We sell workshop machines to small metalworking shops, joiners and serious home users. We need a floor-standing pillar drill, fed by hand, for steel, wood and plastics.

1. Volume: 5,000 a year. The maker is a machine-tool works with its own iron foundry. It has no die-casting plant, and assembly is by hand at benches.
2. Tools: straight-shank bits from 4 to 13 mm, and Morse taper 2 shanks.
3. Speeds: at least ten, from 250 rpm or slower to 2,300 rpm or faster. No step may exceed 40%. Changing speed must need no tools.
4. Power: a British 230 V, 50 Hz socket. We need 13 N m at the spindle at the slowest speed.
5. Feed: 50 mm deep holes in one stroke, with 900 N of thrust from no more than 120 N of hand force. The spindle must rise by itself, and the depth must be settable.
6. Work: drill the centre of a piece 220 mm wide. Below the chuck, take work 600 mm tall on the table and 1,000 mm tall on the foot.
7. Table: carry a 15 kg workpiece under full thrust, stay up when the operator lets go, tilt 40 degrees each way, and take M12 clamping bolts.
8. Room: a foot within 500 x 300 mm, fixed to a concrete floor with M12 anchors. Total height under 1,800 mm, with any cover open.
9. Handling: two people must be able to carry it, so 55 kg at most.
10. Knocks: survive a 250 N forward pull on the head.
11. Safety: no restart after a power cut; a stop that a palm can hit; a shield between operator and chuck. With its guards shut, no 12 mm finger may reach the drive, and power must be off before an opening guard lets one in.

## Design

**What sizes the machine**

I size the feed for 1,000 N and the table for that plus a 20 kg workpiece, about 1,200 N. The motor is a bought 370 W, 1,400 rpm unit giving 2.5 N m. It draws 2.6 A, which suits a plug with a 5 A fuse.

**Design decisions**

1. **Twelve speeds from two belts.** Belts can be moved by hand and need no gearbox. The speeds span about 12 to 1.
   - One belt pair would need a 6.6:1 reduction. With a 32 mm motor pulley, the spindle pulley would be 212 mm across, wider than the whole 156 mm cover, and four steps give only four speeds.
   - Electronic control with one fixed ratio fails on torque. Geared up 1.84 times for 2,573 rpm, the motor leaves 2.5 / 1.84 = 1.4 N m.
   - So an idler stands between motor and spindle, with four steps on each pulley. The belts cannot share an idler groove, which leaves 4 x 3 = 12 speeds, from 211 to 2,573 rpm.

2. **One adjustment tightens both belts.** The pulley pairs' diameters do not add up to quite the same sum, so fixed centres would leave some settings slack. The idler rides on a free-swinging arm, and pulling the motor back tightens both belts. The motor plate carries two 16 mm bars that slide in the head, 14.6 mm forward and 12 mm back from their normal place, and two wing knobs lock them.

3. **A tubular column.** The spindle stands 157 mm from the axis of a 60 mm column, so the throat is 127 mm.
   - A solid bar 1,135 mm long would weigh 25 kg. The tube, bored 55.1 mm, weighs 3.9 kg, and the mass limit settles it.
   - Full thrust bends the tube with 1,000 x 0.157 = 157 N m, or 26 MPa.

4. **A table that lifts and also swings away.** Work 1,000 mm tall stands on the foot, so the table must move aside.
   - A rack screwed to the column would prevent that. Here the rack is held only by lips above and below, and travels round the column with the bracket.
   - A plain clamp would drop table and work when slackened. A single-start worm drives a 22-tooth gear in the rack; its lead angle is 4.8 degrees, so it holds the load. A lever then clamps the bracket.
   - The price is slow travel: 4.73 mm a turn, or 133 turns for the full 630 mm.

5. **The spindle's lower bearing.** The Morse socket lies inside this bearing. A 20 mm bore would leave only 1.3 mm of wall round the socket, and a 25 mm bore leaves 3.8 mm. I use a 6205, which sets the quill's 60 mm nose. A 6201 steadies the top.

6. **Belt pull kept off the quill.** The spindle pulley sits on a sleeve with its own two 6203 bearings in the head. The spindle slides through it on four keys, so belt tension does not bend the sliding quill.

7. **Feed by rack and pinion.** A 17-tooth pinion of module 1.5 has a 12.75 mm pitch radius. It moves the quill 60 mm in 270 degrees.
   - The knobs run at 132 mm radius, so 1,000 N needs 1,000 x 12.75 / 132 = 97 N, plus about 7 N for the return spring.
   - A ring locked on the feed hub stops against a pin to set depth.

8. **A foot that is stiff but light.** The base is a hollow iron casting with a 5 to 6 mm deck. Two ribs, 40 mm deep under the column, run from end to end. The floor bolts pull on bosses that stand on the floor, so they do not bend the deck.

9. **Guards and power.** A steel tray and hinged lid enclose the belts. The lid holds a microswitch closed, and its contact breaks the supply to both the motor and the no-volt-release coil. Shutting the lid therefore starts nothing. Two clear shields, open behind, stand round the chuck and swing up for changing bits.

**Making 5,000 a year**

- Base, column support, bracket, arm, table and head: sand-cast grey iron. Walls are mostly about 5 mm, with draft, and with stock only on machined faces. Cores form the hollows, except under the table, where the mould does.
- Pulleys: sand-cast aluminium blanks, turned, since there is no die casting.
- Quill, spindle, sleeve and feed shaft: turned C45, with bearing seats ground where needed.
- Column: steel tube 60.3 x 2.6 mm, sawn and ground.
- Tray and lid: 0.8 mm DC01, drawn with sloping walls and round corners.
- Switch housing and guard parts: moulded ABS. The grade round live parts is V0.
- Shields: polycarbonate sheet, cut and rolled hot.
- Bought: motor, chuck, switch, microswitch, six bearings, two belts, knobs, clamp levers and fasteners.

**Assembly**

1. Bolt the support to the base and lock the column in it.
2. Mesh worm, gear and rack in the bracket, and lower them over the column. Add collar, lever, crank, arm and table.
3. On the bench, press the sleeve and its bearings into the head. Build spindle into quill, slide the quill in, and add the feed shaft, spring, depth ring and hub.
4. Set the head on the column. Fit slide bars, motor plate and motor.
5. Fit the belt cover with its lid open, then interlock and wiring, switch housing and switch, pulleys and belts.
6. Knock in arbor and chuck, clamp on the guard, and screw in the feed handles. Test earth, insulation, interlock and run-out.

**Check against the brief**

- Volume and plant: met; none of the maker's own pieces needs die casting.
- Tools: met. The chuck takes 3 to 16 mm, and the socket is Morse taper 2.
- Speeds: met. There are twelve, 211 to 2,573 rpm, with a largest step of 35% against 40%, changed by wing knobs.
- Supply: met; the plug is British, with a 5 A fuse for 2.6 A.
- Torque: to be tested. The ratio gives 2.5 x 1,400 / 211 = 16.6 N m, about 15 after losses. That asks 15 / 0.053 = 283 N of grip from an 8 x 5 mm belt. If it slips, belts and grooves must be wider.
- Stroke: met, 60 mm for 50 mm holes.
- Hand force: not shown. 900 N takes about 94 N before friction, of the 120 N allowed. At 13 N m the spindle's keys, 5.15 mm from its axis, add about 0.1 x 13 / 0.00515 x 12.75 / 132 = 24 N. Quill and feed shaft rub too, so the handles must be longer.
- Self-return: met by calculation. The spring lifts with 44 N at the top, against about 3 kg, or 29 N.
- Depth setting: provided; the lock's grip is to be tested. It must hold 97 x 0.132 = 12.8 N m, or have a larger knob.
- Work width: met on the table, 254 mm; missed on the foot, where the support's flange leaves 83 mm of throat, or 166 mm of width. For 220 mm there, the spindle must stand 74 + 110 = 184 mm from the column's axis, 27 mm further out, with a longer and heavier head and arm. Those, the belts and their cover would have to be worked out anew, and the model does not have this. Does the buyer need that width on the foot too, or is the table enough?
- Work height: met, 715 mm on the table and 1,117 mm on the foot, for 600 and 1,000 mm.
- Table load: to be tested. Level and near the centre, the tilt bolt needs about 1,200 x 125 / 33 = 4.5 kN, which an M12 gives easily. Tilted, only friction resists an off-centre load, and the bolt's tightening torque must be worked out for that.
- Table staying up: met by calculation. The worm's thread alone has little to spare: it holds while its friction exceeds 0.08, and greased steel gives about 0.1. The load also presses the worm's shoulder on the bracket, and with the two rubbing at radii of 9 and 8.8 mm, 4.73 / 6.28 / (9 + 8.8) = 0.04 is enough. Once tightened, the lever guards against creep.
- Tilt: met, with a 45 degree scale each way for the 40 asked. From about 15 degrees toward the crank, the rim blocks the crank, so height is set first.
- Clamping bolts: met, with 14 mm slots.
- Foot: met, 420 x 250 mm within 500 x 300, with 13 mm anchor holes.
- Height: met, 1,500 mm shut and about 1,605 mm with the lid open, under 1,800 mm.
- Mass: met by estimate. The pieces add up to about 47 kg of the 55 allowed; a scale must settle it.
- Pull on the head: to be tested. The column sees 250 x 1.0 = 250 N m, or 41 MPa. The base is estimated at about 50 MPa, and the column's bending alone lets the head sway about 2.2 mm.
- Restart, palm stop and chuck shield: met. The switch's coil drops out with the supply, the stop is a 41 mm mushroom, and the shields reach 43 mm below the chuck.
- Power off before a finger enters: met. The contact opens after 0.5 mm at the plunger, which is 4.6 mm at the lid's free edge, less than a 12 mm finger. The motor has no brake and coasts.
- Fingers kept from the belts: met by calculation, but for one hole.
   - The motor's shaft comes up through a 50 mm hole in the tray. The motor's end, 3 mm under the tray, reaches at least 16 mm past the hole's edge over the whole slide. A 100 mm hole centred 16 mm further forward would leave a gap in front of the motor that reaches 12 mm after 2 mm of take-up, and about 20 mm with the motor fully back.
   - The motor's cable comes up through a rubber grommet at the rear. Rubber gives, so the steel round it must stop the finger. Beside the 7 mm cable a finger needs 7 + 12 = 19 mm, and the hole in the tray is 16 mm. The front grommet's hole is 25 mm, for two cables, but the switch housing lies about 5 mm under it.
   - The tray also has an unused 12 mm hole, which a hand can reach through the head's open underside. That leaves no margin against a 12 mm finger, so the hole must be left out or plugged.

Two more trade-offs remain. The table's centre is solid, so through holes need a backing board or a slot swung under the bit. At full stroke the quill keeps 61 mm of guide, and its 0.03 mm of play lets the chuck's end move about 0.2 mm from side to side. At the limits of the bore's and quill's tolerances the play is 0.05 mm, and the movement about 0.35 mm.

design.py (build123d, millimetres) builds the pieces and their assembly, and ends with product, the parts list, where each made piece names the folder of its shop programs. Its other words: bodies: what moves as one, the first standing still; joins: how the copies of a body hold; joints: a tree, each at 0 in the pose drawn; after: joints that move first; stops: copies that meet at the end of a range; couples: gears, screws, belts and cables; followers: pushed along until they touch; springs: their two ends; cables: drawn only; order: each copy with the way it comes from, and how far; show: about six seconds of the product at work; stands: false if it is held, hung or bolted down; mounted: what a wall, door or bench holds; along: threaded on before the wire is fixed; bends: pressed aside as the other moves; in_place: wound, tied or threaded where it sits; yearly: how many are made in a year; spec: the ratings, loads, sizes and flows of such a product; lead: screwed in along its way; drives: what moves each axis; tools: tool points with their payload; harnesses: wires and cables with their ends, holds and runs, cut to length; tolerances: datums, sizes and fits that matter, by piece. Part 1 of 5:

FILE: design.py
"""Floor-standing 12-speed pillar drill. The column's axis is z; the spindle is toward -y, the feed handles toward +x."""

import math

from build123d import *


# ---- Main sizes
HEIGHT = 1500
COLUMN_D, COLUMN_BORE = 60, 55.1  # ground from tube 60.3 x 2.6
THROAT, STROKE = 127, 60
SPINDLE_Y = -(THROAT + COLUMN_D / 2)
RUN, PRESS, NIP = 0.05, 0.02, 0.005  # off a shaft that runs, onto one that is pressed in, and onto a bearing's journal k5 or off its housing K6
CLOSE_RUN = 0.03  # off a shaft that must run without shake
KNURL, ALLOY_NIP = 0.08, 0.02  # what a knurl stands over its hole, and the tightness of a bearing's seat N7 in a pulley that turns round it
LEAD_IN, M3_CLEAR, M4_CLEAR, M8_CLEAR = 1, 3.2, 4.5, 9
CAST_WALL, CAST_DRAFT, CAST_STOCK, CAST_FILLET = 5, 1.5, 2.5, 3
MOULD_DRAFT, MOULD_FILLET, SHUT_OFF = 0.6, 0.8, 3  # the last is the lean of faces on which a mould's halves shut
MODULE, PRESSURE_ANGLE, BACKLASH = 1.5, 20, 0.15

# ---- Base, support and column
BASE_W, BASE_L, BASE_H, BASE_BACK = 250, 420, 45, 93
BASE_Y = BASE_BACK - BASE_L / 2
BASE_LIP_H, BASE_LIP_W, BASE_SLOPE, BASE_RIM, BASE_FLOOR = 9, 3.5, 6, 6, 42
BASE_FOOT, BASE_RELIEF = 55, 2
PAD_W, PAD_L, PAD_Y, PAD_Z = 190, 215, -198, 50
SLOT_W, BASE_SLOT_X, BASE_SLOT_Y, BASE_SLOT_L, BASE_SLOT_END = 14, 58, -205, 148, 24
ANCHOR_D, ANCHOR_X, ANCHOR_Y = 13, 78, -68
ANCHOR_FOOT_D = 30  # each floor bolt pulls on a boss that stands on the floor
BASE_CEILING, PAD_CEILING, BASE_BOSS_Z, SEAT_HOLLOW_D, BASE_HOLE_D = 37, 44, 28, 138, 54
KEEL_X, KEEL_Z, KEEL_T, KEEL_LEVEL, KEEL_RISE = 35, 4, 5, (-120, -10), 24  # two deep ribs run under the column's seat from end to end
BASE_RIB_Y, BASE_RIB_Z, SIDE_RIB_Z = -80, 11, 16  # cross ribs tie them to the floor bolts' bosses and the side walls
FLANGE_D, FLANGE_H, FLANGE_FILLET, FLANGE_PCD, FLANGE_HOLE_D = 148, 21, 2.5, 124, 11
FLANGE_BOLTS = [(place.position.X, place.position.Y) for place in PolarLocations(FLANGE_PCD / 2, 4, 45)]
SUPPORT_H, SUPPORT_FOOT_D, SUPPORT_TOP_D = 295, 100, 80
SOCKET_DEPTH, SUPPORT_WALL, SUPPORT_SCREWS = 80, 4.5, (235, 275)
SUPPORT_TOP = PAD_Z + SUPPORT_H
COLUMN_Z = SUPPORT_TOP - SOCKET_DEPTH
COLLAR_D, COLLAR_H, COLLAR_Z, COLLAR_SCREW_Z = 77, 17, 1101, 11
RACK_W, RACK_T, RACK_L, RACK_X, RACK_Z, RACK_LIP = 14, 8, 766, 30.1, 339, 7

# ---- Table lift: a single-start worm and one helical gear, which also runs in the rack
HELIX, GEAR_TEETH, GEAR_W, GEAR_BORE, GEAR_PIN_D, GEAR_PIN_L = 4.8, 22, 14, 8.1, 8, 32
GEAR_PIN_KNURL = 7
LIFT_PITCH = math.pi * MODULE / math.cos(math.radians(HELIX))
GEAR_R = GEAR_TEETH * LIFT_PITCH / (2 * math.pi)
WORM_R, WORM_L, WORM_SHAFT_D, WORM_FLAT, WORM_FLAT_L = 9, 23, 14, 5.5, 20
GEAR_X = RACK_X + RACK_T - MODULE + GEAR_R
GAPS_BELOW, GAPS_ABOVE = 60, 77
LIFT_DOWN, LIFT_UP = 272, 358

# ---- Bracket, arm and table; heights from the tilt axis
TILT_Z, TILT_Y, TILT_D, TILT_FLANGE = 653, -47, 66, 9
BRACKET_D, BRACKET_WAIST_D, BRACKET_HALF, BEAD_H = 77, 73, 36, 7
GEARBOX_X, GEARBOX_HALF, GEARBOX_LOW, GEARBOX_KNEE, GEARBOX_LEAN = 76, 20, -31, 4, 3
WORM_PAD_X, WORM_PAD_D, RACK_RIB_X, RACK_RIB_HALF = 78, 24, 45, 12
GEAR_ROOM_W, RACK_ROOM_X, WORM_ROOM_D, WORM_SEAT_D = 16, 39.5, 24, 22
WORM_Z = 19
GEAR_Z = WORM_Z - WORM_R - GEAR_R
LUG_D, SLIT, LEVER_RAKE = 26, 3, 20
LEVER_SWING = 128.7  # the table's lever then meets a rib, and is set back on its ratchet
BRACKET_LUG_Y, BRACKET_LUG_HALF = 49, 20
CRANK_X, CRANK_HUB_D, CRANK_HUB_L, CRANK_THROW, CRANK_REACH, CRANK_SCREW = 78.3, 24, 24, 70, 41, 7
CRANK_HEAD_D, CRANK_W, CRANK_T, CRANK_SET, CRANK_KNEES = 28, 16, 12, 15, (-16, -35)
CRANK_BOSS_L, WORM_END = CRANK_REACH - CRANK_HUB_L + CRANK_T - CRANK_SET, CRANK_X + CRANK_HUB_L - 3 - GEAR_X
GRIP_D, GRIP_L, GRIP_WIDEST, GRIP_NECK, GRIP_PIN_D = 16, 58, 52, 5.2, 8
GRIP_THREAD, GRIP_RUN_OUT, GRIP_HEAD_D, GRIP_HEAD_H, GRIP_SLOT = (-10, 6), 1.2, 10, 3.5, (1.2, 1.5)
ARM_HALF, ARM_LOW, ARM_TOP, ARM_SLOPE, ARM_BOSS_D, ARM_BOSS_LOW, ARM_BOSS_TOP = 18, -24, 22, 6, 46, -20, 32
ARM_REACH, TILT_HOLE_D = SPINDLE_Y - TILT_Y, 12.2
ARM_ROOT_HALF, ARM_TAPER, ARM_END_WALL = 22, 2.5, 12  # the arm widens toward its flange, so that a ring spanner goes over the tilt bolt
DOG_D, DOG_L = 5.5, 4  # point of an M8 set screw, ISO 4028 and 7435
INDEX_Z, INDEX_HOLE_D, INDEX_HOLE_DEEP = -25, DOG_D + 0.1, 6  # a dog screw under the tilt bolt holds the table level
ARM_LUG_Y, ARM_LUG_Z, ARM_SEAT_X, ARM_SEAT_D = -26, 13, 16.5, 16
TABLE_D, TABLE_Z, TABLE_RIM, TABLE_T, TABLE_TURN = 248, 724, 23, 7, -63
TABLE_SLOT, TABLE_SLOT_TURN, TABLE_RING_STEP, TABLE_RING_DEEP = (30, 104), 30, 25.5, 0.9
TABLE_RINGS = [k * TABLE_RING_STEP for k in range(1, 5)]
TABLE_SEAT = TILT_Z + ARM_BOSS_TOP - TABLE_Z
SPIGOT_D, SPIGOT_L, TABLE_RIB, TABLE_RIBS = 34, 46, 19, 6
SCALE_W, SCALE_T, SCALE_ARC, SCALE_RIVET, SCALE_Y = 6, 0.8, 62, 55, -43.5
TILT_RANGE, SCALE_TICKS = 45, ((5, 2.5), (15, 4.5))  # degrees between ticks, and their length

# ---- Head; heights from the underside of the quill's boss
HEAD_Z, HEAD_H, HEAD_HALF, HEAD_FRONT, HEAD_BACK = 1285, 123, 38, -195, 39.5
HEAD_CHIN, HEAD_HEEL, HEAD_SEAT = 4, 19, 115
HEAD_TOP = HEAD_Z + HEAD_H
COLUMN_L, COLUMN_LEAD = HEAD_Z + HEAD_SEAT - COLUMN_Z, (0.3, 1.2)
QUILL_BOSS_D, COLUMN_BOSS_D, TOP_BOSS_D, TOP_BOSS_Z = 56, 80, 56, 170
HEAD_SCREWS = (12, 101)  # on the left side
FEED_Z, FEED_BOSS_D, FEED_BOSS_X = 37, 58, 42
GUIDE_Z, GUIDE_SCREW_L, GUIDE_DEPTH = 17, 30, 3
BAR_X, BAR_Z, BAR_D, BAR_L, BAR_STUD = 49, 42, 16, 57, 13.5
BAR_PLAY = 0.15  # off each bar, so that the pair slides though the plate bows
BAR_FLAT, BAR_FLAT_ENDS = 5.5, (-47, -10)  # the lock's stud bears on a flat, whose end keeps the bar in its lug
BAR_LUG_X, BAR_LUG_Y, BAR_LUG_D, BAR_KNOB_Y = 65, (-1, 31), 28, 15
POINTER_Y, POINTER_T, POINTER_HALF, RIVET_HOLE_D = -167, 0.8, 8, 2.2
CORD_Y, CORD_Z, CORD_HOLE_X, CORD_CLIP_Y = -44, 88, -29.5, -112  # the cord passes the quill in a passage of its own
EARTH_SCREWS = ((-22, 40), (22, 40))
BOND_AT, BOND_SEAT_D = (0.3 - HEAD_HALF, -85, 108), 10  # the screw in the left wall from which the belt cover is earthed
HEAD_FLOORS, HEAD_WINDOW, HEAD_LEDGE_D = (66, 52, 91), (48, -119, -64), 50
BARREL_L, BARREL_BACK = 125, SPINDLE_Y + 29  # the quill is guided through the whole height of the head
HONE_RELIEF_D, HONE_RELIEF_W = 48, 10  # the stones run out into it at the top of the quill's bore
PIVOT_BOSS_D, PIVOT_BOSS_H, TRAY_SEAT_D, CORD_HOLE_D, GLAND_D, TRAY_THREAD, FRONT_THREAD = 26, HEAD_H - HEAD_FLOORS[2], 16, 9, 12, 13.5, 9.5

# ---- Quill and spindle; heights from each one's lower end
QUILL_D, QUILL_L, NOSE_D, NOSE_H, BUFFER_T, BUFFER_BORE = 47, 148, 60, 22, 3, 45
QUILL_Z = HEAD_Z - BUFFER_T - NOSE_H
QUILL_GAPS, QUILL_BORE, QUILL_SLOT_W = range(-2, 15), 25, 8
QUILL_SKIRT_L, QUILL_SKIRT_BORE = 14, 33  # above the upper bearing the barrel runs on round the drive sleeve
SPINDLE_Z, SPINDLE_L, SPINDLE_NOSE_D, SPINDLE_NOSE_H = 1254, 236, 31, 7
LOWER_BEARING_Z = SPINDLE_Z + SPINDLE_NOSE_H
SPLINE_D, SPLINE_ROOT, SPLINE_W, SPLINE_PLAY, SPLINE_CORNER = 11.9, 8.7, 3, 0.1, 0.2
RELIEF_W, RELIEF_DEEP, CLIP_GROOVE_W = 1.3, 0.25, 1.1
MT2_D, MT2_TAPER, MT2_CONE, MT2_DEEP, TANG_T, TANG_D, TANG_R, TANG_SLOT_W = 17.78, 0.04995, 62, 75, 6.3, 13.5, 4, 6.6  # Morse taper 2 with tang, ISO 296
B16_D, B16_TAPER, B16_L = 15.733, 0.05, 24  # chuck taper B16, ISO 239
DRIFT_SLOT, DRIFT_TURN = (58, 86), -30
QUILL_MESH, QUILL_SLOT = HEAD_Z + FEED_Z - QUILL_Z, (DRIFT_SLOT[0] + 2 + SPINDLE_Z - QUILL_Z, DRIFT_SLOT[1] - 2 + SPINDLE_Z - QUILL_Z)
GUIDE_W, GUIDE_GROOVE = DOG_D + 0.1, (HEAD_Z + GUIDE_Z - QUILL_Z - 1, HEAD_Z + GUIDE_Z - QUILL_Z + STROKE - 0.05)
CHUCK_Z, CHUCK_D, CHUCK_SLEEVE, CHUCK_NOSE_D, CHUCK_L, CHUCK_TEETH = 1234, 49, 37, 36, 66, 28
CHUCK_BAND, CHUCK_RING, CHUCK_CAPACITY = (14, 25), (26, 42), 16
JAW_D, JAW_L, JAW_RAKE = 7, 44, 14
# Ball bearings, sealed, clearance C3: bore, outside, width, outside of the inner ring
BEARINGS = {6201: (12, 32, 10, 18.4), 6202: (15, 35, 11, 21.4), 6203: (17, 40, 12, 24.4), 6205: (25, 52, 15, 33.6), 6902: (15, 28, 7, 19.2)}
# The spindle's shoulder stays clear of the upper bearing; shims under the circlip, chosen in steps of 0.1, take up the end play
SHIM, SHIM_Z, SHOULDER_GAP = (18, 12.1, 1), QUILL_Z + QUILL_L - QUILL_SKIRT_L, 3
UPPER_BEARING_Z = SHIM_Z - BEARINGS[6201][2]
SPINDLE_SHOULDER, SPINDLE_CLIP, SOCKET_L = UPPER_BEARING_Z - SHOULDER_GAP - SPINDLE_Z, SHIM_Z + SHIM[2] - SPINDLE_Z, MT2_CONE + 5
SPLINE_START = SPINDLE_CLIP + 4.6
SLEEVE_Z, SLEEVE_L, SLEEVE_SPLINE_L, SLEEVE_BEARING_Z, SPACER_L = 1401, 87, 36, 1415, 10
SLEEVE_STACK = 2 * BEARINGS[6203][2] + SPACER_L
SEAT_D, SEAT_TAPER, SEAT_Z = 22, 0.1, 1458
SLEEVE_BORE, SLEEVE_THREAD_D, SLEEVE_THREAD_L, SLEEVE_RELIEF = 12.1, 18, 9, (16, 3)
SPACER_D, SPACER_BORE = 39.8, 35  # between the outer rings, so that it carries the lower one into the head
# Circlips, DIN 471 and 472: groove diameter, thickness, lug, back, gap
SHAFT_CLIPS = {12: (11.5, 1, 3.3, 1.8, 3.3), 15: (14.3, 1, 3.6, 2.2, 3.3), 17: (16.2, 1, 3.8, 2.3, 3.3)}
BORE_CLIPS = {35: (37, 1.5, 5.4, 3.4, 6.8), 40: (42.5, 1.75, 5.8, 3.9, 7)}
HEAD_GROOVE_W = BORE_CLIPS[40][1] + 0.1
HEAD_GROOVES = (SLEEVE_BEARING_Z - HEAD_Z - HEAD_GROOVE_W, SLEEVE_BEARING_Z - HEAD_Z + SLEEVE_STACK)

# ---- Feed; lengths along x
PINION_TEETH, PINION_X = 17, (-15.8, 13)
PINION_R = PINION_TEETH * MODULE / 2
FEED_Y = SPINDLE_Y + QUILL_D / 2 - MODULE + PINION_R
FEED_TURN = math.degrees(STROKE / PINION_R)
JOURNAL_D, FEED_END_D, ARBOR_D, FEED_LEFT = 30, 16, 12, -75
FEED_NECK_D, FEED_NECK_X, SPRING_SLIT, SPRING_SLIT_X, HUB_PIN_D = 20, 27, 1, -43.8, 4
RING_D, RING_X, RING_L, STOP_R, STOP_PIN_D = 60, 42.3, 24, 22, 5
RING_GROOVE, RING_TICKS, TICK_D, TICK_DEEP = (6, 6), ((2, 4), (10, 8)), 2, 0.2  # ticks: millimetres of feed between them, and their length
RING_SPARE = math.degrees((RING_GROOVE[0] - STOP_PIN_D) / 2 / STOP_R)
RING_ARC = (90 - FEED_TURN + RING_SPARE, 90 - RING_SPARE)
RING_KNOB_X, STOP_PIN_DEEP, CAP_PIN_DEEP = 60, 15, 13
RING_SCALE_D, RING_SCALE_L = 59, 9
HUB_X, HUB_L, HUB_D, HUB_END_D = 66.5, 21, 55, 45
HUB_SEAT_L, HUB_BORE_L, HUB_PIN_X, HUB_PIN_L = 18, 18.5, 79.5, 26
FEED_SHOULDER = HUB_X - 0.2  # the hub slips on and stays clear of it, so that the pin's holes find each other
DRUM_D, DRUM_L, DRUM_BORE, DRUM_TRACK_D, DRUM_TRACK_W = 40, 16.5, 31, 39.4, 8  # the depth ring rides on the hub's drum, and its stud in a sunk track
RING_VEE_D, RING_VEE_OFF = 39.5, 1  # opposite the stud the ring's bore is relieved, so that it wedges on the drum as a vee of 32 degrees
RING_WEB = HUB_X - DRUM_L - RING_X - 0.5
HANDLE_D, HANDLE_APEX, HANDLE_RAKE, HANDLE_TURN = 9, 69.5, 22, 9
HUB_TURN = HANDLE_TURN + 240  # the hub's pin lies square to the lowest handle
HANDLE_SEAT, HANDLE_SEAT_D, SEAT_CONE, HANDLE_L, HANDLE_THREAD = 25, 12, 118, 99, 10
HANDLE_COLLAR_D, HANDLE_COLLAR_H = 11.6, 2
M8_BLANK, M8_RUN_OUT, M10_RUN_OUT = 7.2, 1.3, 1.5  # of a rolled thread; M10 is rolled on the handle's wire as it is
BALL_D, BALL_NECK_D, BALL_RISE, BALL_BAND, BALL_RIBS = 28, 16, 18, 2.4, 72
WING_SPAN, WING_T, WING_STUDS, WING_CORE = 36, 10, {"Depth": 20, "Motor": 25}, 6
CAP_D, CAP_H, CAP_T, CAP_PIN_D, CAP_HOLE_D, CAP_NOTCH, CAP_SLIT_Z = 50, 19, 1, 4, 12.3, (4.1, 3.2), 3
CAP_X, CAP_PLAY = -FEED_BOSS_X - CAP_H - 0.1, 0.1
SPRING_W, SPRING_T, SPRING_R, SPRING_STEP, SPRING_HALVES = 14, 0.7, 7.5, 0.6, 25  # 0.56 to 0.9 N m, at 490 to 780 MPa
SPRING_START = (-4, 0)
SPRING_MOVES = [SPRING_R + 2.5, (90, 1.5), *[(180, SPRING_R + k * SPRING_STEP) for k in range(SPRING_HALVES)], (-90, 1.5), 3.2]

# ---- Belt drive; pitch diameters from the bottom step up
PULLEY_Z, STEP = 1428, 11.5
PULLEY_H = 4 * STEP
SPINDLE_STEPS, MOTOR_STEPS = (106, 98, 83, 74), (68, 58, 41, 32)
IDLER_STEPS = (37, 44, 66, 74)  # twelve speeds from 211 to 2573 rpm, 11 to 35% apart
BELT_W, BELT_H, BELT_PITCH, BELT_ANGLE = 8, 5, 2, 40
GROOVE_DEPTH, GROOVE_ANGLES, SMALL_STEP = 7, (34, 38), 80  # a bent belt's flanks close, the more so on the small steps
FRONT_BELT_STEP, REAR_BELT_STEP = 1, 0
PULLEY_HUB_D, PULLEY_HUB_H, IDLER_BORE = 41, 6, 21
IDLER_AT, PIVOT_AT = (-8, -10), (24, -46)
IDLER_SWING = [-7, 12]  # degrees: from a stretched front belt to a slack one, with the motor forward
IDLER_THROW = round(math.dist(IDLER_AT, PIVOT_AT), 2)
IDLER_ARM_Z, IDLER_ARM_T, PIVOT_D, PIVOT_L, IDLER_BEARING_Z = 1415, 12, 14, 34, 1455
IDLER_STEADY_Z, IDLER_FLOAT = IDLER_BEARING_Z - BEARINGS[6902][2], 0.5  # a 6202 locates the pulley; a slim 6902 steadies it within the second step
IDLER_ARM_ENDS, IDLER_PIN_D, IDLER_COLLAR_D, CENTRE_D = (21, 27), 12, 19, 2.5
PIVOT_COLLAR_H, PIVOT_PIN_L = IDLER_ARM_Z - HEAD_TOP, 9  # pin

# ---- Motor, IEC frame 71 on feet; heights from the shaft's shoulder
MOTOR_Y, MOTOR_Z, MOTOR_RPM, MOTOR_WATTS = 131, 1415, 1400, 370
MOTOR_H, FEET_A, FEET_B, FEET_C, FOOT_T = 71, 112, 90, 45, 7
MOTOR_SHAFT_D, MOTOR_JOURNAL_D, MOTOR_SHAFT_L, MOTOR_FLAT, MOTOR_FLAT_L = 14, 15, 45, 5.5, 28
MOTOR_BODY_D, MOTOR_FIN_D, MOTOR_TOP, FIN_TOP, COWL_TOP, COWL_END = 122, 140, -5, -30, -152, -214
BOX_HALF, BOX_BACK, BOX_LID, BOX_Z = 48, 103, 12, (-134, -53)
MOTOR_GLAND, EAR_R, EAR_TOP, EAR_RIB_W, CLIP_EAR = (12, 76, -34), 67, -20, 10, 135
FINS, FIN_PITCH, COWL_SCREW_Z, COWL_SCREW_TURN = 9, 10, COWL_TOP - 7, -30
FAN_D, FAN_Z, FAN_BLADES = 120, (-202, -172), 9
PLATE_T, PLATE_HALF_W, PLATE_STEP, PLATE_CHANNEL, PLATE_SLOPE = 4, 69, 10, 24, 70
PLATE_WINDOW = (80, 52, 4)  # width, height and corner; the head's back enters it as the motor comes forward
PLATE_Y, PLATE_Z = MOTOR_Y - MOTOR_H, HEAD_Z + BAR_Z
PLATE_LOW, PLATE_HIGH, PLATE_CORNER, PLATE_SLOT_L = -73, 58, 6, 21
BAR_Y = PLATE_Y - PLATE_STEP - PLATE_T
# Forward until the plate meets the lugs, to shift the belts; back until the ends of the bars' flats meet the M8 studs, to take up their stretch
MOTOR_SLIDE = [BAR_LUG_Y[1] + 0.4 - BAR_Y, BAR_KNOB_Y - 4 - BAR_Y - BAR_FLAT_ENDS[0]]
MOTOR_BOLTS = [(x, MOTOR_Z - FEET_C - drop) for x in (-FEET_A / 2, FEET_A / 2) for drop in (0, FEET_B)]
PULLEY_SCREW_Z = 1.5 * STEP
CORD_CLIP_X, CORD_CLIP_Z, CLIP_REACH = -72, 1261, 11
PLATE_SLOTS, PLATE_CLIP_AT = [(x, z - PLATE_Z - 3) for x, z in MOTOR_BOLTS], (CORD_CLIP_X + CLIP_REACH, CORD_CLIP_Z - PLATE_Z)

# ---- Belt cover; heights from the rim
SHEET, RIM_Z, COVER_W, COVER_L, COVER_Y, COVER_R, COVER_DRAFT = 0.8, 1444, 156, 460, -22, 16, 5
TRAY_DEPTH, TRAY_FLANGE, LID_FLANGE, PAN_RADIUS, RIM_RADIUS = 31, 2, 5, 6.5, 2
LIP_SLOPE, LIP_DROP = 45, 6  # the lid's flared lip lies on the edge of the tray; it is drawn this far below the rim, and trimmed
EMBOSS_W, EMBOSS_L, EMBOSS_H, EMBOSS_R, EMBOSS_SLOPE = 112, 416, 4, 12, 45
LID_DEPTH = HEIGHT - EMBOSS_H - RIM_Z
TRAY_Z = RIM_Z - TRAY_DEPTH
FLOOR_Z = TRAY_Z + SHEET
TRAY_SCREWS = [(x, y) for x in (-28, 28) for y in (-134, 22)]
MOTOR_HOLE_D, MOTOR_HOLE_Y, MOTOR_COLLAR_H = 50, 130, 2.4  # the motor's end covers the hole wherever the motor slides
GROMMET_D, GROMMET_BORE, GROMMETS, SPARE_HOLE = 25, 18, ((0, -218), (-50, 28)), (12, (-16, -94))
REAR_GROMMET = (16, 12)  # hole and bore; though the rubber gives, the hole is too small for a finger beside the cable
CLAMPS_AT, CLAMP_TURNS, CLAMP_SPAN, CLAMP_W = ((-48, -223), (-51, -105), (-51, -22)), (48, 0, 0), 10.5, 16
CABLE_D, CLIP_T = 7, 1.2
TRAY_SPACER = (10, 6.5, 5.5)  # the tray's screws are tightened to 4 N m on these steel sleeves
TRAY_SEAT_Z = TRAY_Z - TRAY_SPACER[2] - HEAD_Z
TRAY_WASHER = (TRAY_SEAT_D, TRAY_SPACER[0], 6)  # rubber round each sleeve deadens the sheet; it is squeezed to the sleeve's length, and drawn free
HINGE_X, HINGE_Z, HINGE_YS, HINGE_L, HINGE_T, HINGE_PIN_D = -79.25, -0.55, (-148, 109), 50, 1.2, 4
HINGE_NOTCH, HINGE_DROP, HINGE_GAP, CURL_PLAY = (16, HINGE_L + 2, 8), 20, 3.4, 0.2
CURL_W = (HINGE_L - 3 * CURL_PLAY) / 4
CURL_YS = (CURL_W - HINGE_L) / 2, (CURL_W + CURL_PLAY) / 2
LID_OPEN, SHEET_BEND, SHEET_CORNER = 78, 1.3, 1  # the open lid is past centre, and its lip bears along the tray's wall
CATCH_Y, CATCH_W, CATCH_T, CATCH_TIP_R, LID_HOLE_D, LID_HOLE_Z = -22, 20, 0.5, 9, 7, 17
CATCH_FOOT, CATCH_PAD, CATCH_TIP_L, CATCH_BEND = (24, 16), 12, 9.5, 2  # the depths between which it is welded to the tray; the pad presses on the lid
CATCH_LEAN, CATCH_KINK, CATCH_LEAD = 10, 45, 40  # from upright: inward, out again to the pad, and inward at the tip
CATCH_HOLE = (2.5, 3.5)  # diameter, and place from the foot's end: it locates the catch in the die and the welding jig
PIP_D, PIP_H = 4.5, 1  # on the pad, it snaps into the lid's hole
INTERLOCK_X, MICRO_Y, MICRO_Z = -61.5, -50, 1440.5
MICRO_SIZE, MICRO_HOLES = (27.8, 15.9, 10.3), ((-11.1, -5.15), (11.1, 5.15))  # size V3
MICRO_PLUNGER, PLUNGER_SIZE, PLUNGER_PROUD = -9.1, (2.8, 4.2), 2.8
PLUNGER_PRESSED, PLUNGER_TRAVEL = 1.7, 2.2  # by the shut lid, and at most; the contact closes at 1.2
MICRO_SWING = 4  # degrees each way about the front screw: the rear one's slot sets the plunger 1.4 up or down
MICRO_COMMON, MICRO_CONTACTS, TAB_W, TAB_L = -9, (4.5, -1.5), 4.8, 8
STRIKER_Y, STRIKER_W = MICRO_Y - MICRO_PLUNGER, 14
# Interlock box; from the tray's floor under the middle of the microswitch
INTERLOCK_NOSE, INTERLOCK_TAIL, INTERLOCK_W, INTERLOCK_H, INTERLOCK_WALL, INTERLOCK_CORNER = -40, 18, 14.9, 35, 1.8, 2.6
INTERLOCK_DIP, INTERLOCK_RAMP, INTERLOCK_COVER_END, INTERLOCK_EAR_W = 5, (-31, -19), -2, 8
INTERLOCK_STEP, INTERLOCK_LAND = 1.5, (7, 16)  # the rim drops under the striker, to leave room for setting; width and foot of the lands that grip the microswitch
INTERLOCK_FOOT_X, INTERLOCK_RIBS, INTERLOCK_RIB_H, INTERLOCK_RIB_T = 15.5, (-33, 3), 18, 1.2
INTERLOCK_SCREW_XS, INTERLOCK_SCREW_Y, INTERLOCK_BOSS_D, INTERLOCK_BOSS_BORE, INTERLOCK_BOSS_H = (12.5, 30.5), -16, 11, 7.6, 5
INTERLOCK_CROSS_HOLES = [(-along, MICRO_Z + up - FLOOR_Z) for along, up in MICRO_HOLES]
INTERLOCK_SCREWS = [(INTERLOCK_X + x, MICRO_Y + INTERLOCK_SCREW_Y) for x in INTERLOCK_SCREW_XS]
TRAY_STUD = (INTERLOCK_X, MICRO_Y + 9)  # the tray's earth screw, whose head lies in the box
POINT_ROOM_D, POINT_ROOM_AT = 8, INTERLOCK_SCREWS[1]  # a spot face on the head clears this screw's point
TRAY_HOLES = [(TOP_BOSS_D + 3, (0, SPINDLE_Y)), (32, PIVOT_AT), (MOTOR_HOLE_D, (0, MOTOR_HOLE_Y)), SPARE_HOLE, (M4_CLEAR, TRAY_STUD),
              *[(d, at) for d, places in ((M4_CLEAR, CLAMPS_AT), (GROMMET_D, GROMMETS[:1]), (REAR_GROMMET[0], GROMMETS[1:]), (6.6, TRAY_SCREWS), (2.7, INTERLOCK_SCREWS)) for at in places]]

# ---- Switch housing; from the head's front face and the head's own zero
HOUSING_HALF, HOUSING_DEEP, HOUSING_CHIN, HOUSING_KNEE, HOUSING_TOP, HOUSING_WALL = 37.5, 47, 18, 37, 123, 2.5
HOUSING_DRAFT, HOUSING_CORNER, HOUSING_GROOVES, FLUTE_R, FLUTE_DEEP = 4, 3.5, (24, 28.5, 33), 2.2, 0.7
HOUSING_SCREWS = [(x, z) for x in (-21, 21) for z in (13, 108)]
CABLE_SLOT_X, CABLE_SLOT_W, CABLE_SLOT_L = 6, 7.5, 28  # too narrow for a finger
# No-volt-release switch; from the middle of its plate's back
SWITCH_Y, SWITCH_Z = HEAD_FRONT - HOUSING_DEEP, 1364
SWITCH_PLATE, SWITCH_BODY, SWITCH_SCREW = (56, 84, 8), (32, 46, 14), 36
FLAP_W, FLAP_H, FLAP_Y, FLAP_DEEP, FLAP_PIVOT = 43, 50, -15, 13, (-17, 29.5)
FLAP_EAR_X, FLAP_EAR_T, FLAP_EAR_D, FLAP_PIN_D = 13, 3, 8, 3
BOOT_SIZE, BOOT_FLANGE_Y, BUTTON_Y, BUTTON_Z = (32, 41, 10), -10, -13, 9.5  # under the flap
MUSHROOM_D, MUSHROOM_STEM_D, MUSHROOM_Y, FLAP_OPEN = 41, 30, -43, 60
SWITCH_TABS = {"L": (-8, 16), "N": (8, 16), "A1": (-8, 0), "U1": (8, 0), "A1 twin": (-8, -16), "U2": (8, -16)}

# ---- Chuck guard; from the spindle's axis at the collar's underside
GUARD_Z, GUARD_COLLAR_D, GUARD_COLLAR_H, GUARD_WALL = 1268, 86, 12, 2.5
GUARD_RING_D, GUARD_RING_H, GUARD_BACK = 100, 20, 30
GUARD_HINGE, KNUCKLE_D, KNUCKLE_HALF, GUARD_LUG_X, GUARD_OPEN = (-56, -4), 10, 9, 14.5, 140
GUARD_ARM_SLOPE, GUARD_LUG_DROP, KNUCKLE_PLAY = 25, 8, 0.15
LUG_POCKETS = ((8, 4.2), (3.2, GUARD_LUG_DROP))  # length and depth, cored from beneath
GUARD_CLAMP_Y, GUARD_CLAMP_HALF, GUARD_SEAT, GUARD_PINCH = 48, 10, 5.6, 0.1  # the seat has no draft, and is sprung over the quill
GUARD_HOOK, GUARD_EAR, GUARD_EYE_D, GUARD_SPRING_D, GUARD_WIRE = (15, -52, GUARD_COLLAR_H - GUARD_WALL / 2), (44, -32.5, -GUARD_WALL / 2), 2.2, 5.5, 0.8
GUARD_SPRING_L, GUARD_EYE_R, GUARD_HOOK_L = round(math.dist(GUARD_HOOK, GUARD_EAR) + 1.2, 1), 2.7, 4.4
GUARD_PIN_HOLE, GUARD_CLAMP_HOLE, SHIELD_HOLE, SHIELD_SLOT_W, UPPER_SHIELD_ARC, LOWER_SHIELD_ARC, SHIELD_CORNER = 4.05, 5.5, 3, 4.2, 240, 224, (18, 17)
SHIELD_T, UPPER_SHIELD_R, UPPER_SHIELD_TOP, UPPER_SHIELD_END, SHIELD_SCREW_Z = 2, 47.5, -3.5, -85, -15
LOWER_SHIELD_R, LOWER_SHIELD_Z, WING_NUT_Z, SHIELD_TRAVEL = 49.55, (-144, -72), -79, 47

UP, DOWN, RIGHT, LEFT, BACK, FRONT = (0, 0, 1), (0, 0, -1), (1, 0, 0), (-1, 0, 0), (0, 1, 0), (0, -1, 0)
CUT = Mode.SUBTRACT
ON_FLOOR = (Align.CENTER, Align.CENTER, Align.MIN)


def sin(degrees):
    return math.sin(math.radians(degrees))


def cos(degrees):
    return math.cos(math.radians(degrees))


def tan(degrees):
    return math.tan(math.radians(degrees))


def lean(length, draft=CAST_DRAFT):
    """How far a face with draft falls back over a length."""
    return length * tan(draft)


# ---- Sketches and features that many pieces share

def outline(points, plane=Plane.XZ):
    """A closed outline through (u, v) or (u, v, corner radius); on XZ it is a half section to revolve."""
    with BuildSketch() as sketch:
        Polygon(*[p[:2] for p in points], align=None)
        for u, v, radius in (p for p in points if len(p) == 3):
            fillet(sketch.vertices().sort_by_distance((u, v, 0))[0], radius)
    face = sketch.face()
    return plane * (face if face.normal_at().Z > 0 else -face)


def turned(points):
    """What a half section encloses as it turns about z."""
    return Solid.revolve(outline(points), 360, Axis.Z)


def strip(start, heading, moves, t, plane=Plane.XZ):
    """The edge of a bent strip. Its middle line goes on by a length, or bends by (degrees to the left, radius)."""
    here, sides = Vector(*start), ([], [])
    left = lambda angle: Vector(-sin(angle), cos(angle))
    ends = [Edge.make_line(here + left(heading) * t / 2, here - left(heading) * t / 2)]
    for move in moves:
        if isinstance(move, tuple):
            turn, radius = move[0], math.copysign(move[1], move[0])
            centre = here + left(heading) * radius
            for side, off in zip(sides, (t / 2, -t / 2)):
                side.append(Edge.make_three_point_arc(*[centre + left(heading + turn * f) * (off - radius) for f in (0, 0.5, 1)]))
            heading += turn
            here = centre - left(heading) * radius
        else:
            there = here + Vector(cos(heading), sin(heading)) * move
            for side, off in zip(sides, (t / 2, -t / 2)):
                side.append(Edge.make_line(here + left(heading) * off, there + left(heading) * off))
            here = there
    ends.append(Edge.make_line(here + left(heading) * t / 2, here - left(heading) * t / 2))
    face = Face(Wire([*sides[0], *sides[1], *ends]))
    return plane * (face if face.normal_at().Z > 0 else -face)


def bent(line, t, width, corners, plane=Plane.XZ):
    """A bent strip on its middle line (start, heading, moves), with the corners of its first and last end rounded."""
    with BuildPart() as piece:
        extrude(strip(*line, t, plane), width / 2, both=True)
        ends = piece.faces().filter_by(lambda face: abs(face.area - t * width) < 1e-3).sort_by_distance(plane.from_local_coords(line[0]))
        for end, radius in zip((ends[0], ends[-1]), corners):
            fillet(end.edges().sort_by(SortBy.LENGTH)[:2], radius)
    return piece.part


def rod(d, start, end, mode=Mode.ADD):
    """A round boss, or with CUT a hole, between two points."""
    way = Vector(end) - Vector(start)
    add(Solid.make_cylinder(d / 2, way.length, Plane(start, z_dir=way)), mode=mode)


def boss(d, start, end, draft=CAST_DRAFT):
    """A round boss between two points, narrowing from d by the draft."""
    way = Vector(end) - Vector(start)
    return Solid.make_cone(d / 2, d / 2 - way.length * tan(draft), way.length, Plane(start, z_dir=way))


def parted(solid, along, low, high, pull, draft=CAST_DRAFT):
    """A solid that lies across the parting plane, cut off at low and high along an axis by faces that have draft."""
    reach = min(150, 0.45 * (high - low) / tan(draft))
    less = reach * tan(draft)
    ends = [(low, 0), (low + less, -reach), (high - less, -reach), (high, 0), (high - less, reach), (low + less, reach)]
    across = Vector(along).cross(Vector(pull))
    return solid & Solid.extrude(outline(ends, Plane(across * -400, x_dir=along, z_dir=across)), across * 800)


def mirrored(half):
    """The points of an outline that is symmetric about u = 0, from those on one side."""
    return [*half, *[(-p[0], *p[1:]) for p in half[::-1] if p[0]]]


def blend(builder, radius=CAST_FILLET):
    """Fillets the edges along which the last feature meets the rest."""
    fillet(builder.edges(Select.NEW), radius)


def sharp_edges(builder):
    """The edges at which two faces meet at an angle."""
    normals = {}
    for face in builder.faces():
        for edge in face.edges():
            normals.setdefault(edge, []).append(face.normal_at(edge @ 0.5))
    return ShapeList(edge for edge, pair in normals.items() if pair[0].get_angle(pair[-1]) > 20)


def rib_section(edge, root, plane, thick=0.8 * CAST_WALL):
    """The section of a rib with draft and a round edge; edge and root are heights on the plane."""
    return outline(mirrored([(thick / 2 + lean(abs(root - edge)), root), (thick / 2, edge, 1.5)]), plane)


def cast_rib(edge, root, plane, length):
    """A straight rib, drawn across its end on a plane."""
    return Solid.extrude(rib_section(edge, root, plane), plane.z_dir * length)


def level(builder, z):
    """The flat faces at a height, largest first."""
    return builder.faces().filter_by(Axis.Z).filter_by_position(Axis.Z, z - 0.01, z + 0.01).sort_by(SortBy.AREA, reverse=True)


def lead_in(d, mouth, inward):
    """The chamfer at a bore's mouth."""
    add(Solid.make_cone(d / 2 + LEAD_IN, d / 2 - LEAD_IN, 2 * LEAD_IN, Plane(mouth, z_dir=inward)), mode=CUT)


def block(xs, ys, zs, mode=Mode.ADD, radius=0):
    """A block between two x, two y and two z, with its edges rounded if a radius is given."""
    spans = [sorted(pair) for pair in (xs, ys, zs)]
    solid = Solid.make_box(*[high - low for low, high in spans], Plane(tuple(low for low, _ in spans)))
    add(solid.fillet(radius, solid.edges()) if radius else solid, mode=mode)


def drafted(w, l, radius, height, draft, plane=Plane.XY):
    """A rounded rectangle on a plane, narrowing by the draft over its height."""
    less = abs(height) * tan(draft)
    with BuildPart() as body:
        for rise, inset in ((0, 0), (height, less)):
            with BuildSketch(plane.offset(rise)):
                RectangleRounded(w - 2 * inset, l - 2 * inset, radius - inset)
        loft(ruled=True)
    return body.part


def gear_outline(teeth, r):
    """Involute teeth on a pitch radius r, one of them pointing along +x."""
    base, root, tip = r * cos(PRESSURE_ANGLE), r - 1.25 * MODULE, r + MODULE
    involute = lambda radius: math.degrees(math.sqrt((radius / base) ** 2 - 1) - math.acos(base / radius))
    half = lambda radius: 90 / teeth - math.degrees(BACKLASH / 2 / r) + involute(r) - involute(max(radius, base))
    polar = lambda radius, angle: Vector(radius * cos(angle), radius * sin(angle))
    edges = []
    for k in range(teeth):
        middle, pitch = 360 * k / teeth, 360 / teeth
        for side in (-1, 1):
            edges.append(Edge.make_line(polar(root, middle + side * half(root)), polar(base, middle + side * half(base))))
            edges.append(Edge.make_three_point_arc(*[polar(radius, middle + side * half(radius)) for radius in (base, r + 0.2, tip)]))
        edges.append(Edge.make_three_point_arc(*[polar(tip, middle + f * half(tip)) for f in (-1, 0, 1)]))
        edges.append(Edge.make_three_point_arc(*[polar(root, middle + a) for a in (half(root), pitch / 2, pitch - half(root))]))
    return Face(Wire(edges))


def rack_gap(tip, at, plane):
    """One gap of the basic rack, whose teeth end at u = tip, centred on v = at."""
    half = lambda depth: math.pi * MODULE / 4 + (MODULE - depth) * tan(PRESSURE_ANGLE)
    deep, over = 2.25 * MODULE, -0.5
    return outline([(tip - over, at - half(over)), (tip - over, at + half(over)), (tip - deep, at + half(deep)), (tip - deep, at - half(deep))], plane)


def groove_half(pitch_d, depth):
    """Half the width of a step's groove so far under its rim; at the pitch line it is the belt's."""
    return BELT_W / 2 - BELT_PITCH * tan(BELT_ANGLE / 2) + (BELT_PITCH - depth) * tan(GROOVE_ANGLES[pitch_d > SMALL_STEP] / 2)


def pulley_rim(steps):
    """The half section's outside over all steps, from the bottom up."""
    points = []
    for k, pitch_d in enumerate(steps):
        r, z, lip, floor = pitch_d / 2 + BELT_PITCH, (k + 0.5) * STEP, groove_half(pitch_d, 0), groove_half(pitch_d, GROOVE_DEPTH)
        points += [(r, z - STEP / 2), (r, z - lip), (r - GROOVE_DEPTH, z - floor), (r - GROOVE_DEPTH, z + floor), (r, z + lip), (r, z + STEP / 2)]
    return points


def relieved(r, shoulder, way=1):
    """The points of a relief groove that leads from a shoulder to a ground seat."""
    return [(r - RELIEF_DEEP, shoulder), (r - RELIEF_DEEP, shoulder + way * RELIEF_W), (r, shoulder + way * RELIEF_W)]


def clip_groove(r, floor, z, width=CLIP_GROOVE_W):
    """The points of a circlip's groove, from z upward."""
    return [(r, z), (floor, z), (floor, z + width), (r, z + width)]


def rolled_stud(shoulder, length):
    """The points of an M8 that is rolled on an extruded end, from its shoulder to its tip; a negative length points down."""
    run_out, tip = shoulder + math.copysign(M8_RUN_OUT, length), shoulder + length
    return [(M8_BLANK / 2, shoulder), (M8_BLANK / 2, run_out), (4, run_out), (4, tip - math.copysign(0.8, length)), (3.2, tip), (0, tip)]


def tube(outside, bore, length):
    with BuildPart() as part:
        Cylinder(outside / 2, length, align=ON_FLOOR)
        Cylinder(bore / 2, length, align=ON_FLOOR, mode=CUT)
    return part.part


# ---- Stand

def base_body(stock=0):
    """The base's outside, with stock on the pad and on the seat of the column support."""
    middle, top = Plane((0, BASE_Y, 0)), PAD_Z + stock
    w, l = BASE_W - 2 * BASE_LIP_W, BASE_L - 2 * BASE_LIP_W
    inset = 2 * (lean(BASE_H - BASE_LIP_H, BASE_SLOPE) + BASE_RIM)
    with BuildPart() as body:
        add(drafted(w, l, 9, BASE_H - BASE_LIP_H, BASE_SLOPE, middle.offset(BASE_LIP_H)))
        add(drafted(w - inset, l - inset, 5, BASE_FLOOR - BASE_H, 30, middle.offset(BASE_H)), mode=CUT)
        fillet(body.edges().group_by(Axis.Z)[-1], 2)
        add(drafted(BASE_W, BASE_L, 11, BASE_LIP_H, 2, middle))
        fillet(level(body, BASE_LIP_H)[0].edges(), 1.5)
        add(drafted(PAD_W + 1.4, PAD_L + 1.4, 3.5, top - BASE_FLOOR, 5, Plane((0, PAD_Y, BASE_FLOOR))))
        add(boss(FLANGE_D + 1.4, (0, 0, BASE_FLOOR), (0, 0, top), 5))
        fillet(level(body, BASE_FLOOR)[0].edges(), 2)
    return body.part

def base_keel():
    """A rib that is deepest from the column to the floor bolts, and rises toward both ends"""
    ys, ends = (BASE_BACK - BASE_L, *KEEL_LEVEL, BASE_BACK + BASE_RIM), KEEL_Z + KEEL_RISE
    with BuildPart() as keel:
        with BuildLine() as edge:
            FilletPolyline(*[(0, y, z) for y, z in zip(ys, (ends, KEEL_Z, KEEL_Z, ends))], radius=2 * PAD_Z)
        sweep(rib_section(0, PAD_Z, Plane(edge.wire() @ 0, x_dir=LEFT, z_dir=edge.wire() % 0), KEEL_T), edge.wire())
    return keel.part


def base_hollow(stock=0):
    """The room under the base, with its ribs and bolt bosses, and the openings in its top"""
    middle, top = Plane((0, BASE_Y, 0)), PAD_Z + stock
    with BuildPart() as hollow:
        add(drafted(BASE_W - 2 * BASE_LIP_W - 7, BASE_L - 2 * BASE_LIP_W - 7, 10, BASE_CEILING, BASE_SLOPE, middle))
        fillet(hollow.edges().group_by(Axis.Z)[-1], 4)
        add(drafted(PAD_W - 6, PAD_L - 6, 15, PAD_CEILING - BASE_CEILING, 45, Plane((0, PAD_Y, BASE_CEILING))))
        add(boss(SEAT_HOLLOW_D, (0, 0, BASE_CEILING), (0, 0, PAD_CEILING), 45))
        fillet([*hollow.edges().group_by(Axis.Z)[-1], *level(hollow, BASE_CEILING)[0].inner_wires().edges()], 5)
        with Locations((-KEEL_X, 0), (KEEL_X, 0)):
            add(base_keel(), mode=CUT)
        blend(hollow, 3.5)
        add(cast_rib(BASE_RIB_Z, PAD_Z, Plane((-BASE_W / 2, BASE_RIB_Y, 0), x_dir=BACK, z_dir=RIGHT), BASE_W), mode=CUT)
        blend(hollow)
        with PolarLocations(0, 2):
            add(cast_rib(SIDE_RIB_Z, PAD_Z, Plane.YZ.offset(KEEL_X), BASE_W / 2), mode=CUT)
        blend(hollow)
        with Locations(*FLANGE_BOLTS):
            add(turned([(0, BASE_BOSS_Z), (11, BASE_BOSS_Z, 2), (12, PAD_CEILING, CAST_FILLET), (16, PAD_CEILING), (0, PAD_Z)]), mode=CUT)
        for way in (1, -1):  # it stands on its four corners
            add(drafted(BASE_W - 2 * way * BASE_FOOT, BASE_L + 2 * way * BASE_FOOT, 5, BASE_RELIEF, 55, middle))
        with Locations((-ANCHOR_X, ANCHOR_Y), (ANCHOR_X, ANCHOR_Y)):
            foot, root = ANCHOR_FOOT_D / 2, ANCHOR_FOOT_D / 2 + lean(BASE_CEILING)
            add(turned([(0, 0), (foot, 0), (root, BASE_CEILING, CAST_FILLET), (root + 4, BASE_CEILING), (0, BASE_FLOOR)]), mode=CUT)
        add(boss(BASE_HOLE_D, (0, 0, BASE_CEILING), (0, 0, top), 5))
        for x in (-BASE_SLOT_X, BASE_SLOT_X):
            add(drafted(SLOT_W + 0.6, BASE_SLOT_L, 1, top - BASE_CEILING, CAST_DRAFT, Plane((x, BASE_SLOT_Y, BASE_CEILING))))
            for y in (BASE_SLOT_Y - BASE_SLOT_L / 2, BASE_SLOT_Y + BASE_SLOT_L / 2):
                add(drafted(BASE_SLOT_END + 0.6, SLOT_W + 0.6, 4, top - BASE_CEILING, CAST_DRAFT, Plane((x, y, BASE_CEILING))))
    return hollow.part


def make_base():
    with BuildPart() as base:
        add(base_body())
        add(base_hollow(), mode=CUT)
        for x in (-ANCHOR_X, ANCHOR_X):
            rod(ANCHOR_D, (x, ANCHOR_Y, 0), (x, ANCHOR_Y, BASE_FLOOR), CUT)
        for x, y in FLANGE_BOLTS:  # M10
            rod(10, (x, y, BASE_BOSS_Z - CAST_FILLET), (x, y, PAD_Z), CUT)
    return base.part


def support_r(z):
    """The radius of the column support's cone."""
    return (SUPPORT_FOOT_D + (SUPPORT_TOP_D - SUPPORT_FOOT_D) * (z - FLANGE_H) / (SUPPORT_H - FLANGE_H)) / 2


def support_hollow():
    """The cored inside of the column support, from the socket's floor down"""
    floor, ledge = SUPPORT_H - SOCKET_DEPTH, COLUMN_D / 2 - 3
    return [(ledge, floor), (ledge, floor - 6, 3), (support_r(floor - 20) - SUPPORT_WALL, floor - 20, 10), (support_r(0) - SUPPORT_WALL, 0)]


def make_column_support():
    bore = COLUMN_D / 2
    with BuildPart() as support:
        revolve(outline([(FLANGE_D / 2 - 0.5, 0), (FLANGE_D / 2, 0.5), (FLANGE_D / 2, FLANGE_H, 2), (support_r(FLANGE_H), FLANGE_H, FLANGE_FILLET), (support_r(SUPPORT_H), SUPPORT_H),
                         (bore + RACK_LIP, SUPPORT_H), (bore, SUPPORT_H - RACK_LIP),  # lip over the rack's end
                         (bore, SUPPORT_H - SOCKET_DEPTH), *support_hollow()]))
        for x, y in FLANGE_BOLTS:
            rod(FLANGE_HOLE_D, (x, y, 0), (x, y, FLANGE_H), CUT)
        for z in SUPPORT_SCREWS:  # M10
            rod(10, (0, 0, z), (0, SUPPORT_FOOT_D, z), CUT)
    return support.part


def make_column():
    r, (narrow, long) = (COLUMN_D - RUN) / 2, COLUMN_LEAD
    with BuildPart() as column:
        revolve(outline([(COLUMN_BORE / 2, 0), (r - narrow, 0), (r, long), (r, COLUMN_L - long), (r - narrow, COLUMN_L), (COLUMN_BORE / 2, COLUMN_L)]))
    return column.part


def make_rack():
    mesh, slant = TILT_Z + GEAR_Z - RACK_Z, (0, cos(HELIX), sin(HELIX))
    with BuildPart() as gap:
        extrude(rack_gap(RACK_T, 0, Plane.XZ), RACK_W, dir=slant, both=True)
    with BuildPart() as rack:
        extrude(outline([(0, 0), (RACK_T, RACK_T), (RACK_T, RACK_L - RACK_T), (0, RACK_L)]), RACK_W / 2, both=True)
        with Locations(*[(0, 0, mesh + k * LIFT_PITCH) for k in range(-GAPS_BELOW, GAPS_ABOVE + 1)]):
            add(gap.part, mode=CUT)
    return rack.part


def make_rack_collar():
    r, bore, lip = COLLAR_D / 2, COLUMN_D / 2, RACK_LIP - 1
    with BuildPart() as collar:
        revolve(outline([(bore + lip, 0), (r - 0.5, 0), (r, 0.5), (r, COLLAR_H - 1), (r - 1, COLLAR_H), (bore, COLLAR_H), (bore, lip)]))
        rod(6, (0, 0, COLLAR_SCREW_Z), (0, r, COLLAR_SCREW_Z), CUT)  # M6
    return collar.part


# ---- Table

def bracket_casting():
    """The bracket's outside, parted at y = 0, with stock on the tilt face, the worm's pad and the lever's seat."""
    r, waist, bead, tall = BRACKET_D / 2, BRACKET_WAIST_D / 2, BRACKET_HALF - BEAD_H, BRACKET_HALF + 10
    foot = GEARBOX_HALF - (GEARBOX_KNEE - GEARBOX_LOW) * tan(GEARBOX_LEAN)
    with BuildPart() as gearbox:
        extrude(outline([(-5, GEARBOX_LOW), (foot, GEARBOX_LOW + lean(foot + 5), 3), (GEARBOX_HALF, GEARBOX_KNEE, 20), (GEARBOX_HALF, tall), (-5, tall)], Plane.YZ), tall + GEARBOX_X)
        split(bisect_by=Plane((GEARBOX_X, 0, 0), z_dir=(-1, -lean(1), 0)))
        fillet(gearbox.faces().sort_by(Axis.X)[-1].edges().filter_by(lambda edge: edge.center().Y > 0 and edge.center().Z < BRACKET_HALF), 2.5)
    with BuildPart() as lugs:
        extrude(outline(mirrored([(LUG_D / 2 + 1, 20), (LUG_D / 2 - 0.3, BRACKET_LUG_Y + LUG_D / 2, LUG_D / 2 - 1)]), Plane.ZY), BRACKET_D, both=True)
        add(parted(lugs.part, RIGHT, -BRACKET_LUG_HALF - CAST_STOCK - 0.5, BRACKET_LUG_HALF + lean(BRACKET_LUG_Y), BACK), mode=Mode.REPLACE)
        fillet([edge for end in (0, -1) for edge in lugs.faces().sort_by(Axis.X)[end].edges().filter_by_position(Axis.Y, 21, BRACKET_D)], 3)
    with BuildPart() as body:
        revolve(outline([(0, -tall), (r, -tall), (r, -bead, 2), (waist, 3 - bead, 4), (waist, bead - 3, 4), (r, bead, 2), (r, tall), (0, tall)], Plane.XZ.rotated((0, 0, -90))))
        extrude(outline([(0, -5), (RACK_RIB_X, -5), (RACK_RIB_X - lean(RACK_RIB_HALF + 5), RACK_RIB_HALF, 3), (0, RACK_RIB_HALF)], Plane.XY), tall, both=True)
        fillet(body.edges(Select.NEW).filter_by_position(Axis.Y, 1, r).filter_by_position(Axis.Z, 1 - tall, tall - 1), 2.5)
        add(gearbox.part)
        fillet(body.edges(Select.NEW).filter_by_position(Axis.Y, 1, r).filter_by_position(Axis.Z, 1 - tall, tall - 1), 2)
        extrude(outline(mirrored([(BRACKET_HALF, 0), (BRACKET_HALF - lean(BRACKET_D), BRACKET_D)]), Plane.ZY), 2 * GEARBOX_X, both=True, mode=Mode.INTERSECT)
        fillet([edge for end in (0, -1) for edge in body.faces().sort_by(Axis.Z)[end].edges().filter_by_position(Axis.Y, 1, r)], 1.5)
        mirror(about=Plane.XZ)
        add(lugs.part)
        blend(body)
        add(boss(TILT_D - 2 * lean(SCALE_Y + SCALE_W / 2), (0, 0, 0), (0, TILT_Y - CAST_STOCK, 0)))
        blend(body, 2)
        add(boss(WORM_PAD_D + 2 * (WORM_PAD_X - GEARBOX_X + 0.5), (GEARBOX_X - 0.5, 0, WORM_Z), (WORM_PAD_X + 2 * CAST_STOCK, 0, WORM_Z), 45))
        add(parted(body.part, RIGHT, -GEARBOX_X, WORM_PAD_X + CAST_STOCK, BACK), mode=Mode.REPLACE)
    return body.part


def bracket_hollow():
    """The cored rooms of rack, gear and worm"""
    half, r, tall = GEAR_ROOM_W / 2, GEAR_R + MODULE + 1, BRACKET_HALF + 5
    with BuildPart() as worm_room:
        rod(WORM_ROOM_D, (0, 0, WORM_Z), (GEAR_X + WORM_L / 2 - CAST_STOCK, 0, WORM_Z))
        fillet(worm_room.edges().sort_by(Axis.X)[-1], 2.5)
    with BuildPart() as hollow:
        with BuildSketch(Plane.XZ) as side:
            Rectangle(RACK_ROOM_X, 2 * tall, align=(Align.MIN, Align.CENTER))
            SlotCenterPoint((GEAR_X - 12, GEAR_Z), (GEAR_X, GEAR_Z), 2 * r)
            fillet(side.vertices().filter_by(lambda corner: abs(corner.X - RACK_ROOM_X) < 0.01 and abs(corner.Y) < BRACKET_HALF), CAST_FILLET)
        extrude(amount=half, both=True)
        fillet(hollow.faces().filter_by(Axis.Y).edges().filter_by_position(Axis.X, RACK_X, GEARBOX_X), 2.2)
        add(worm_room.part)
    return hollow.part
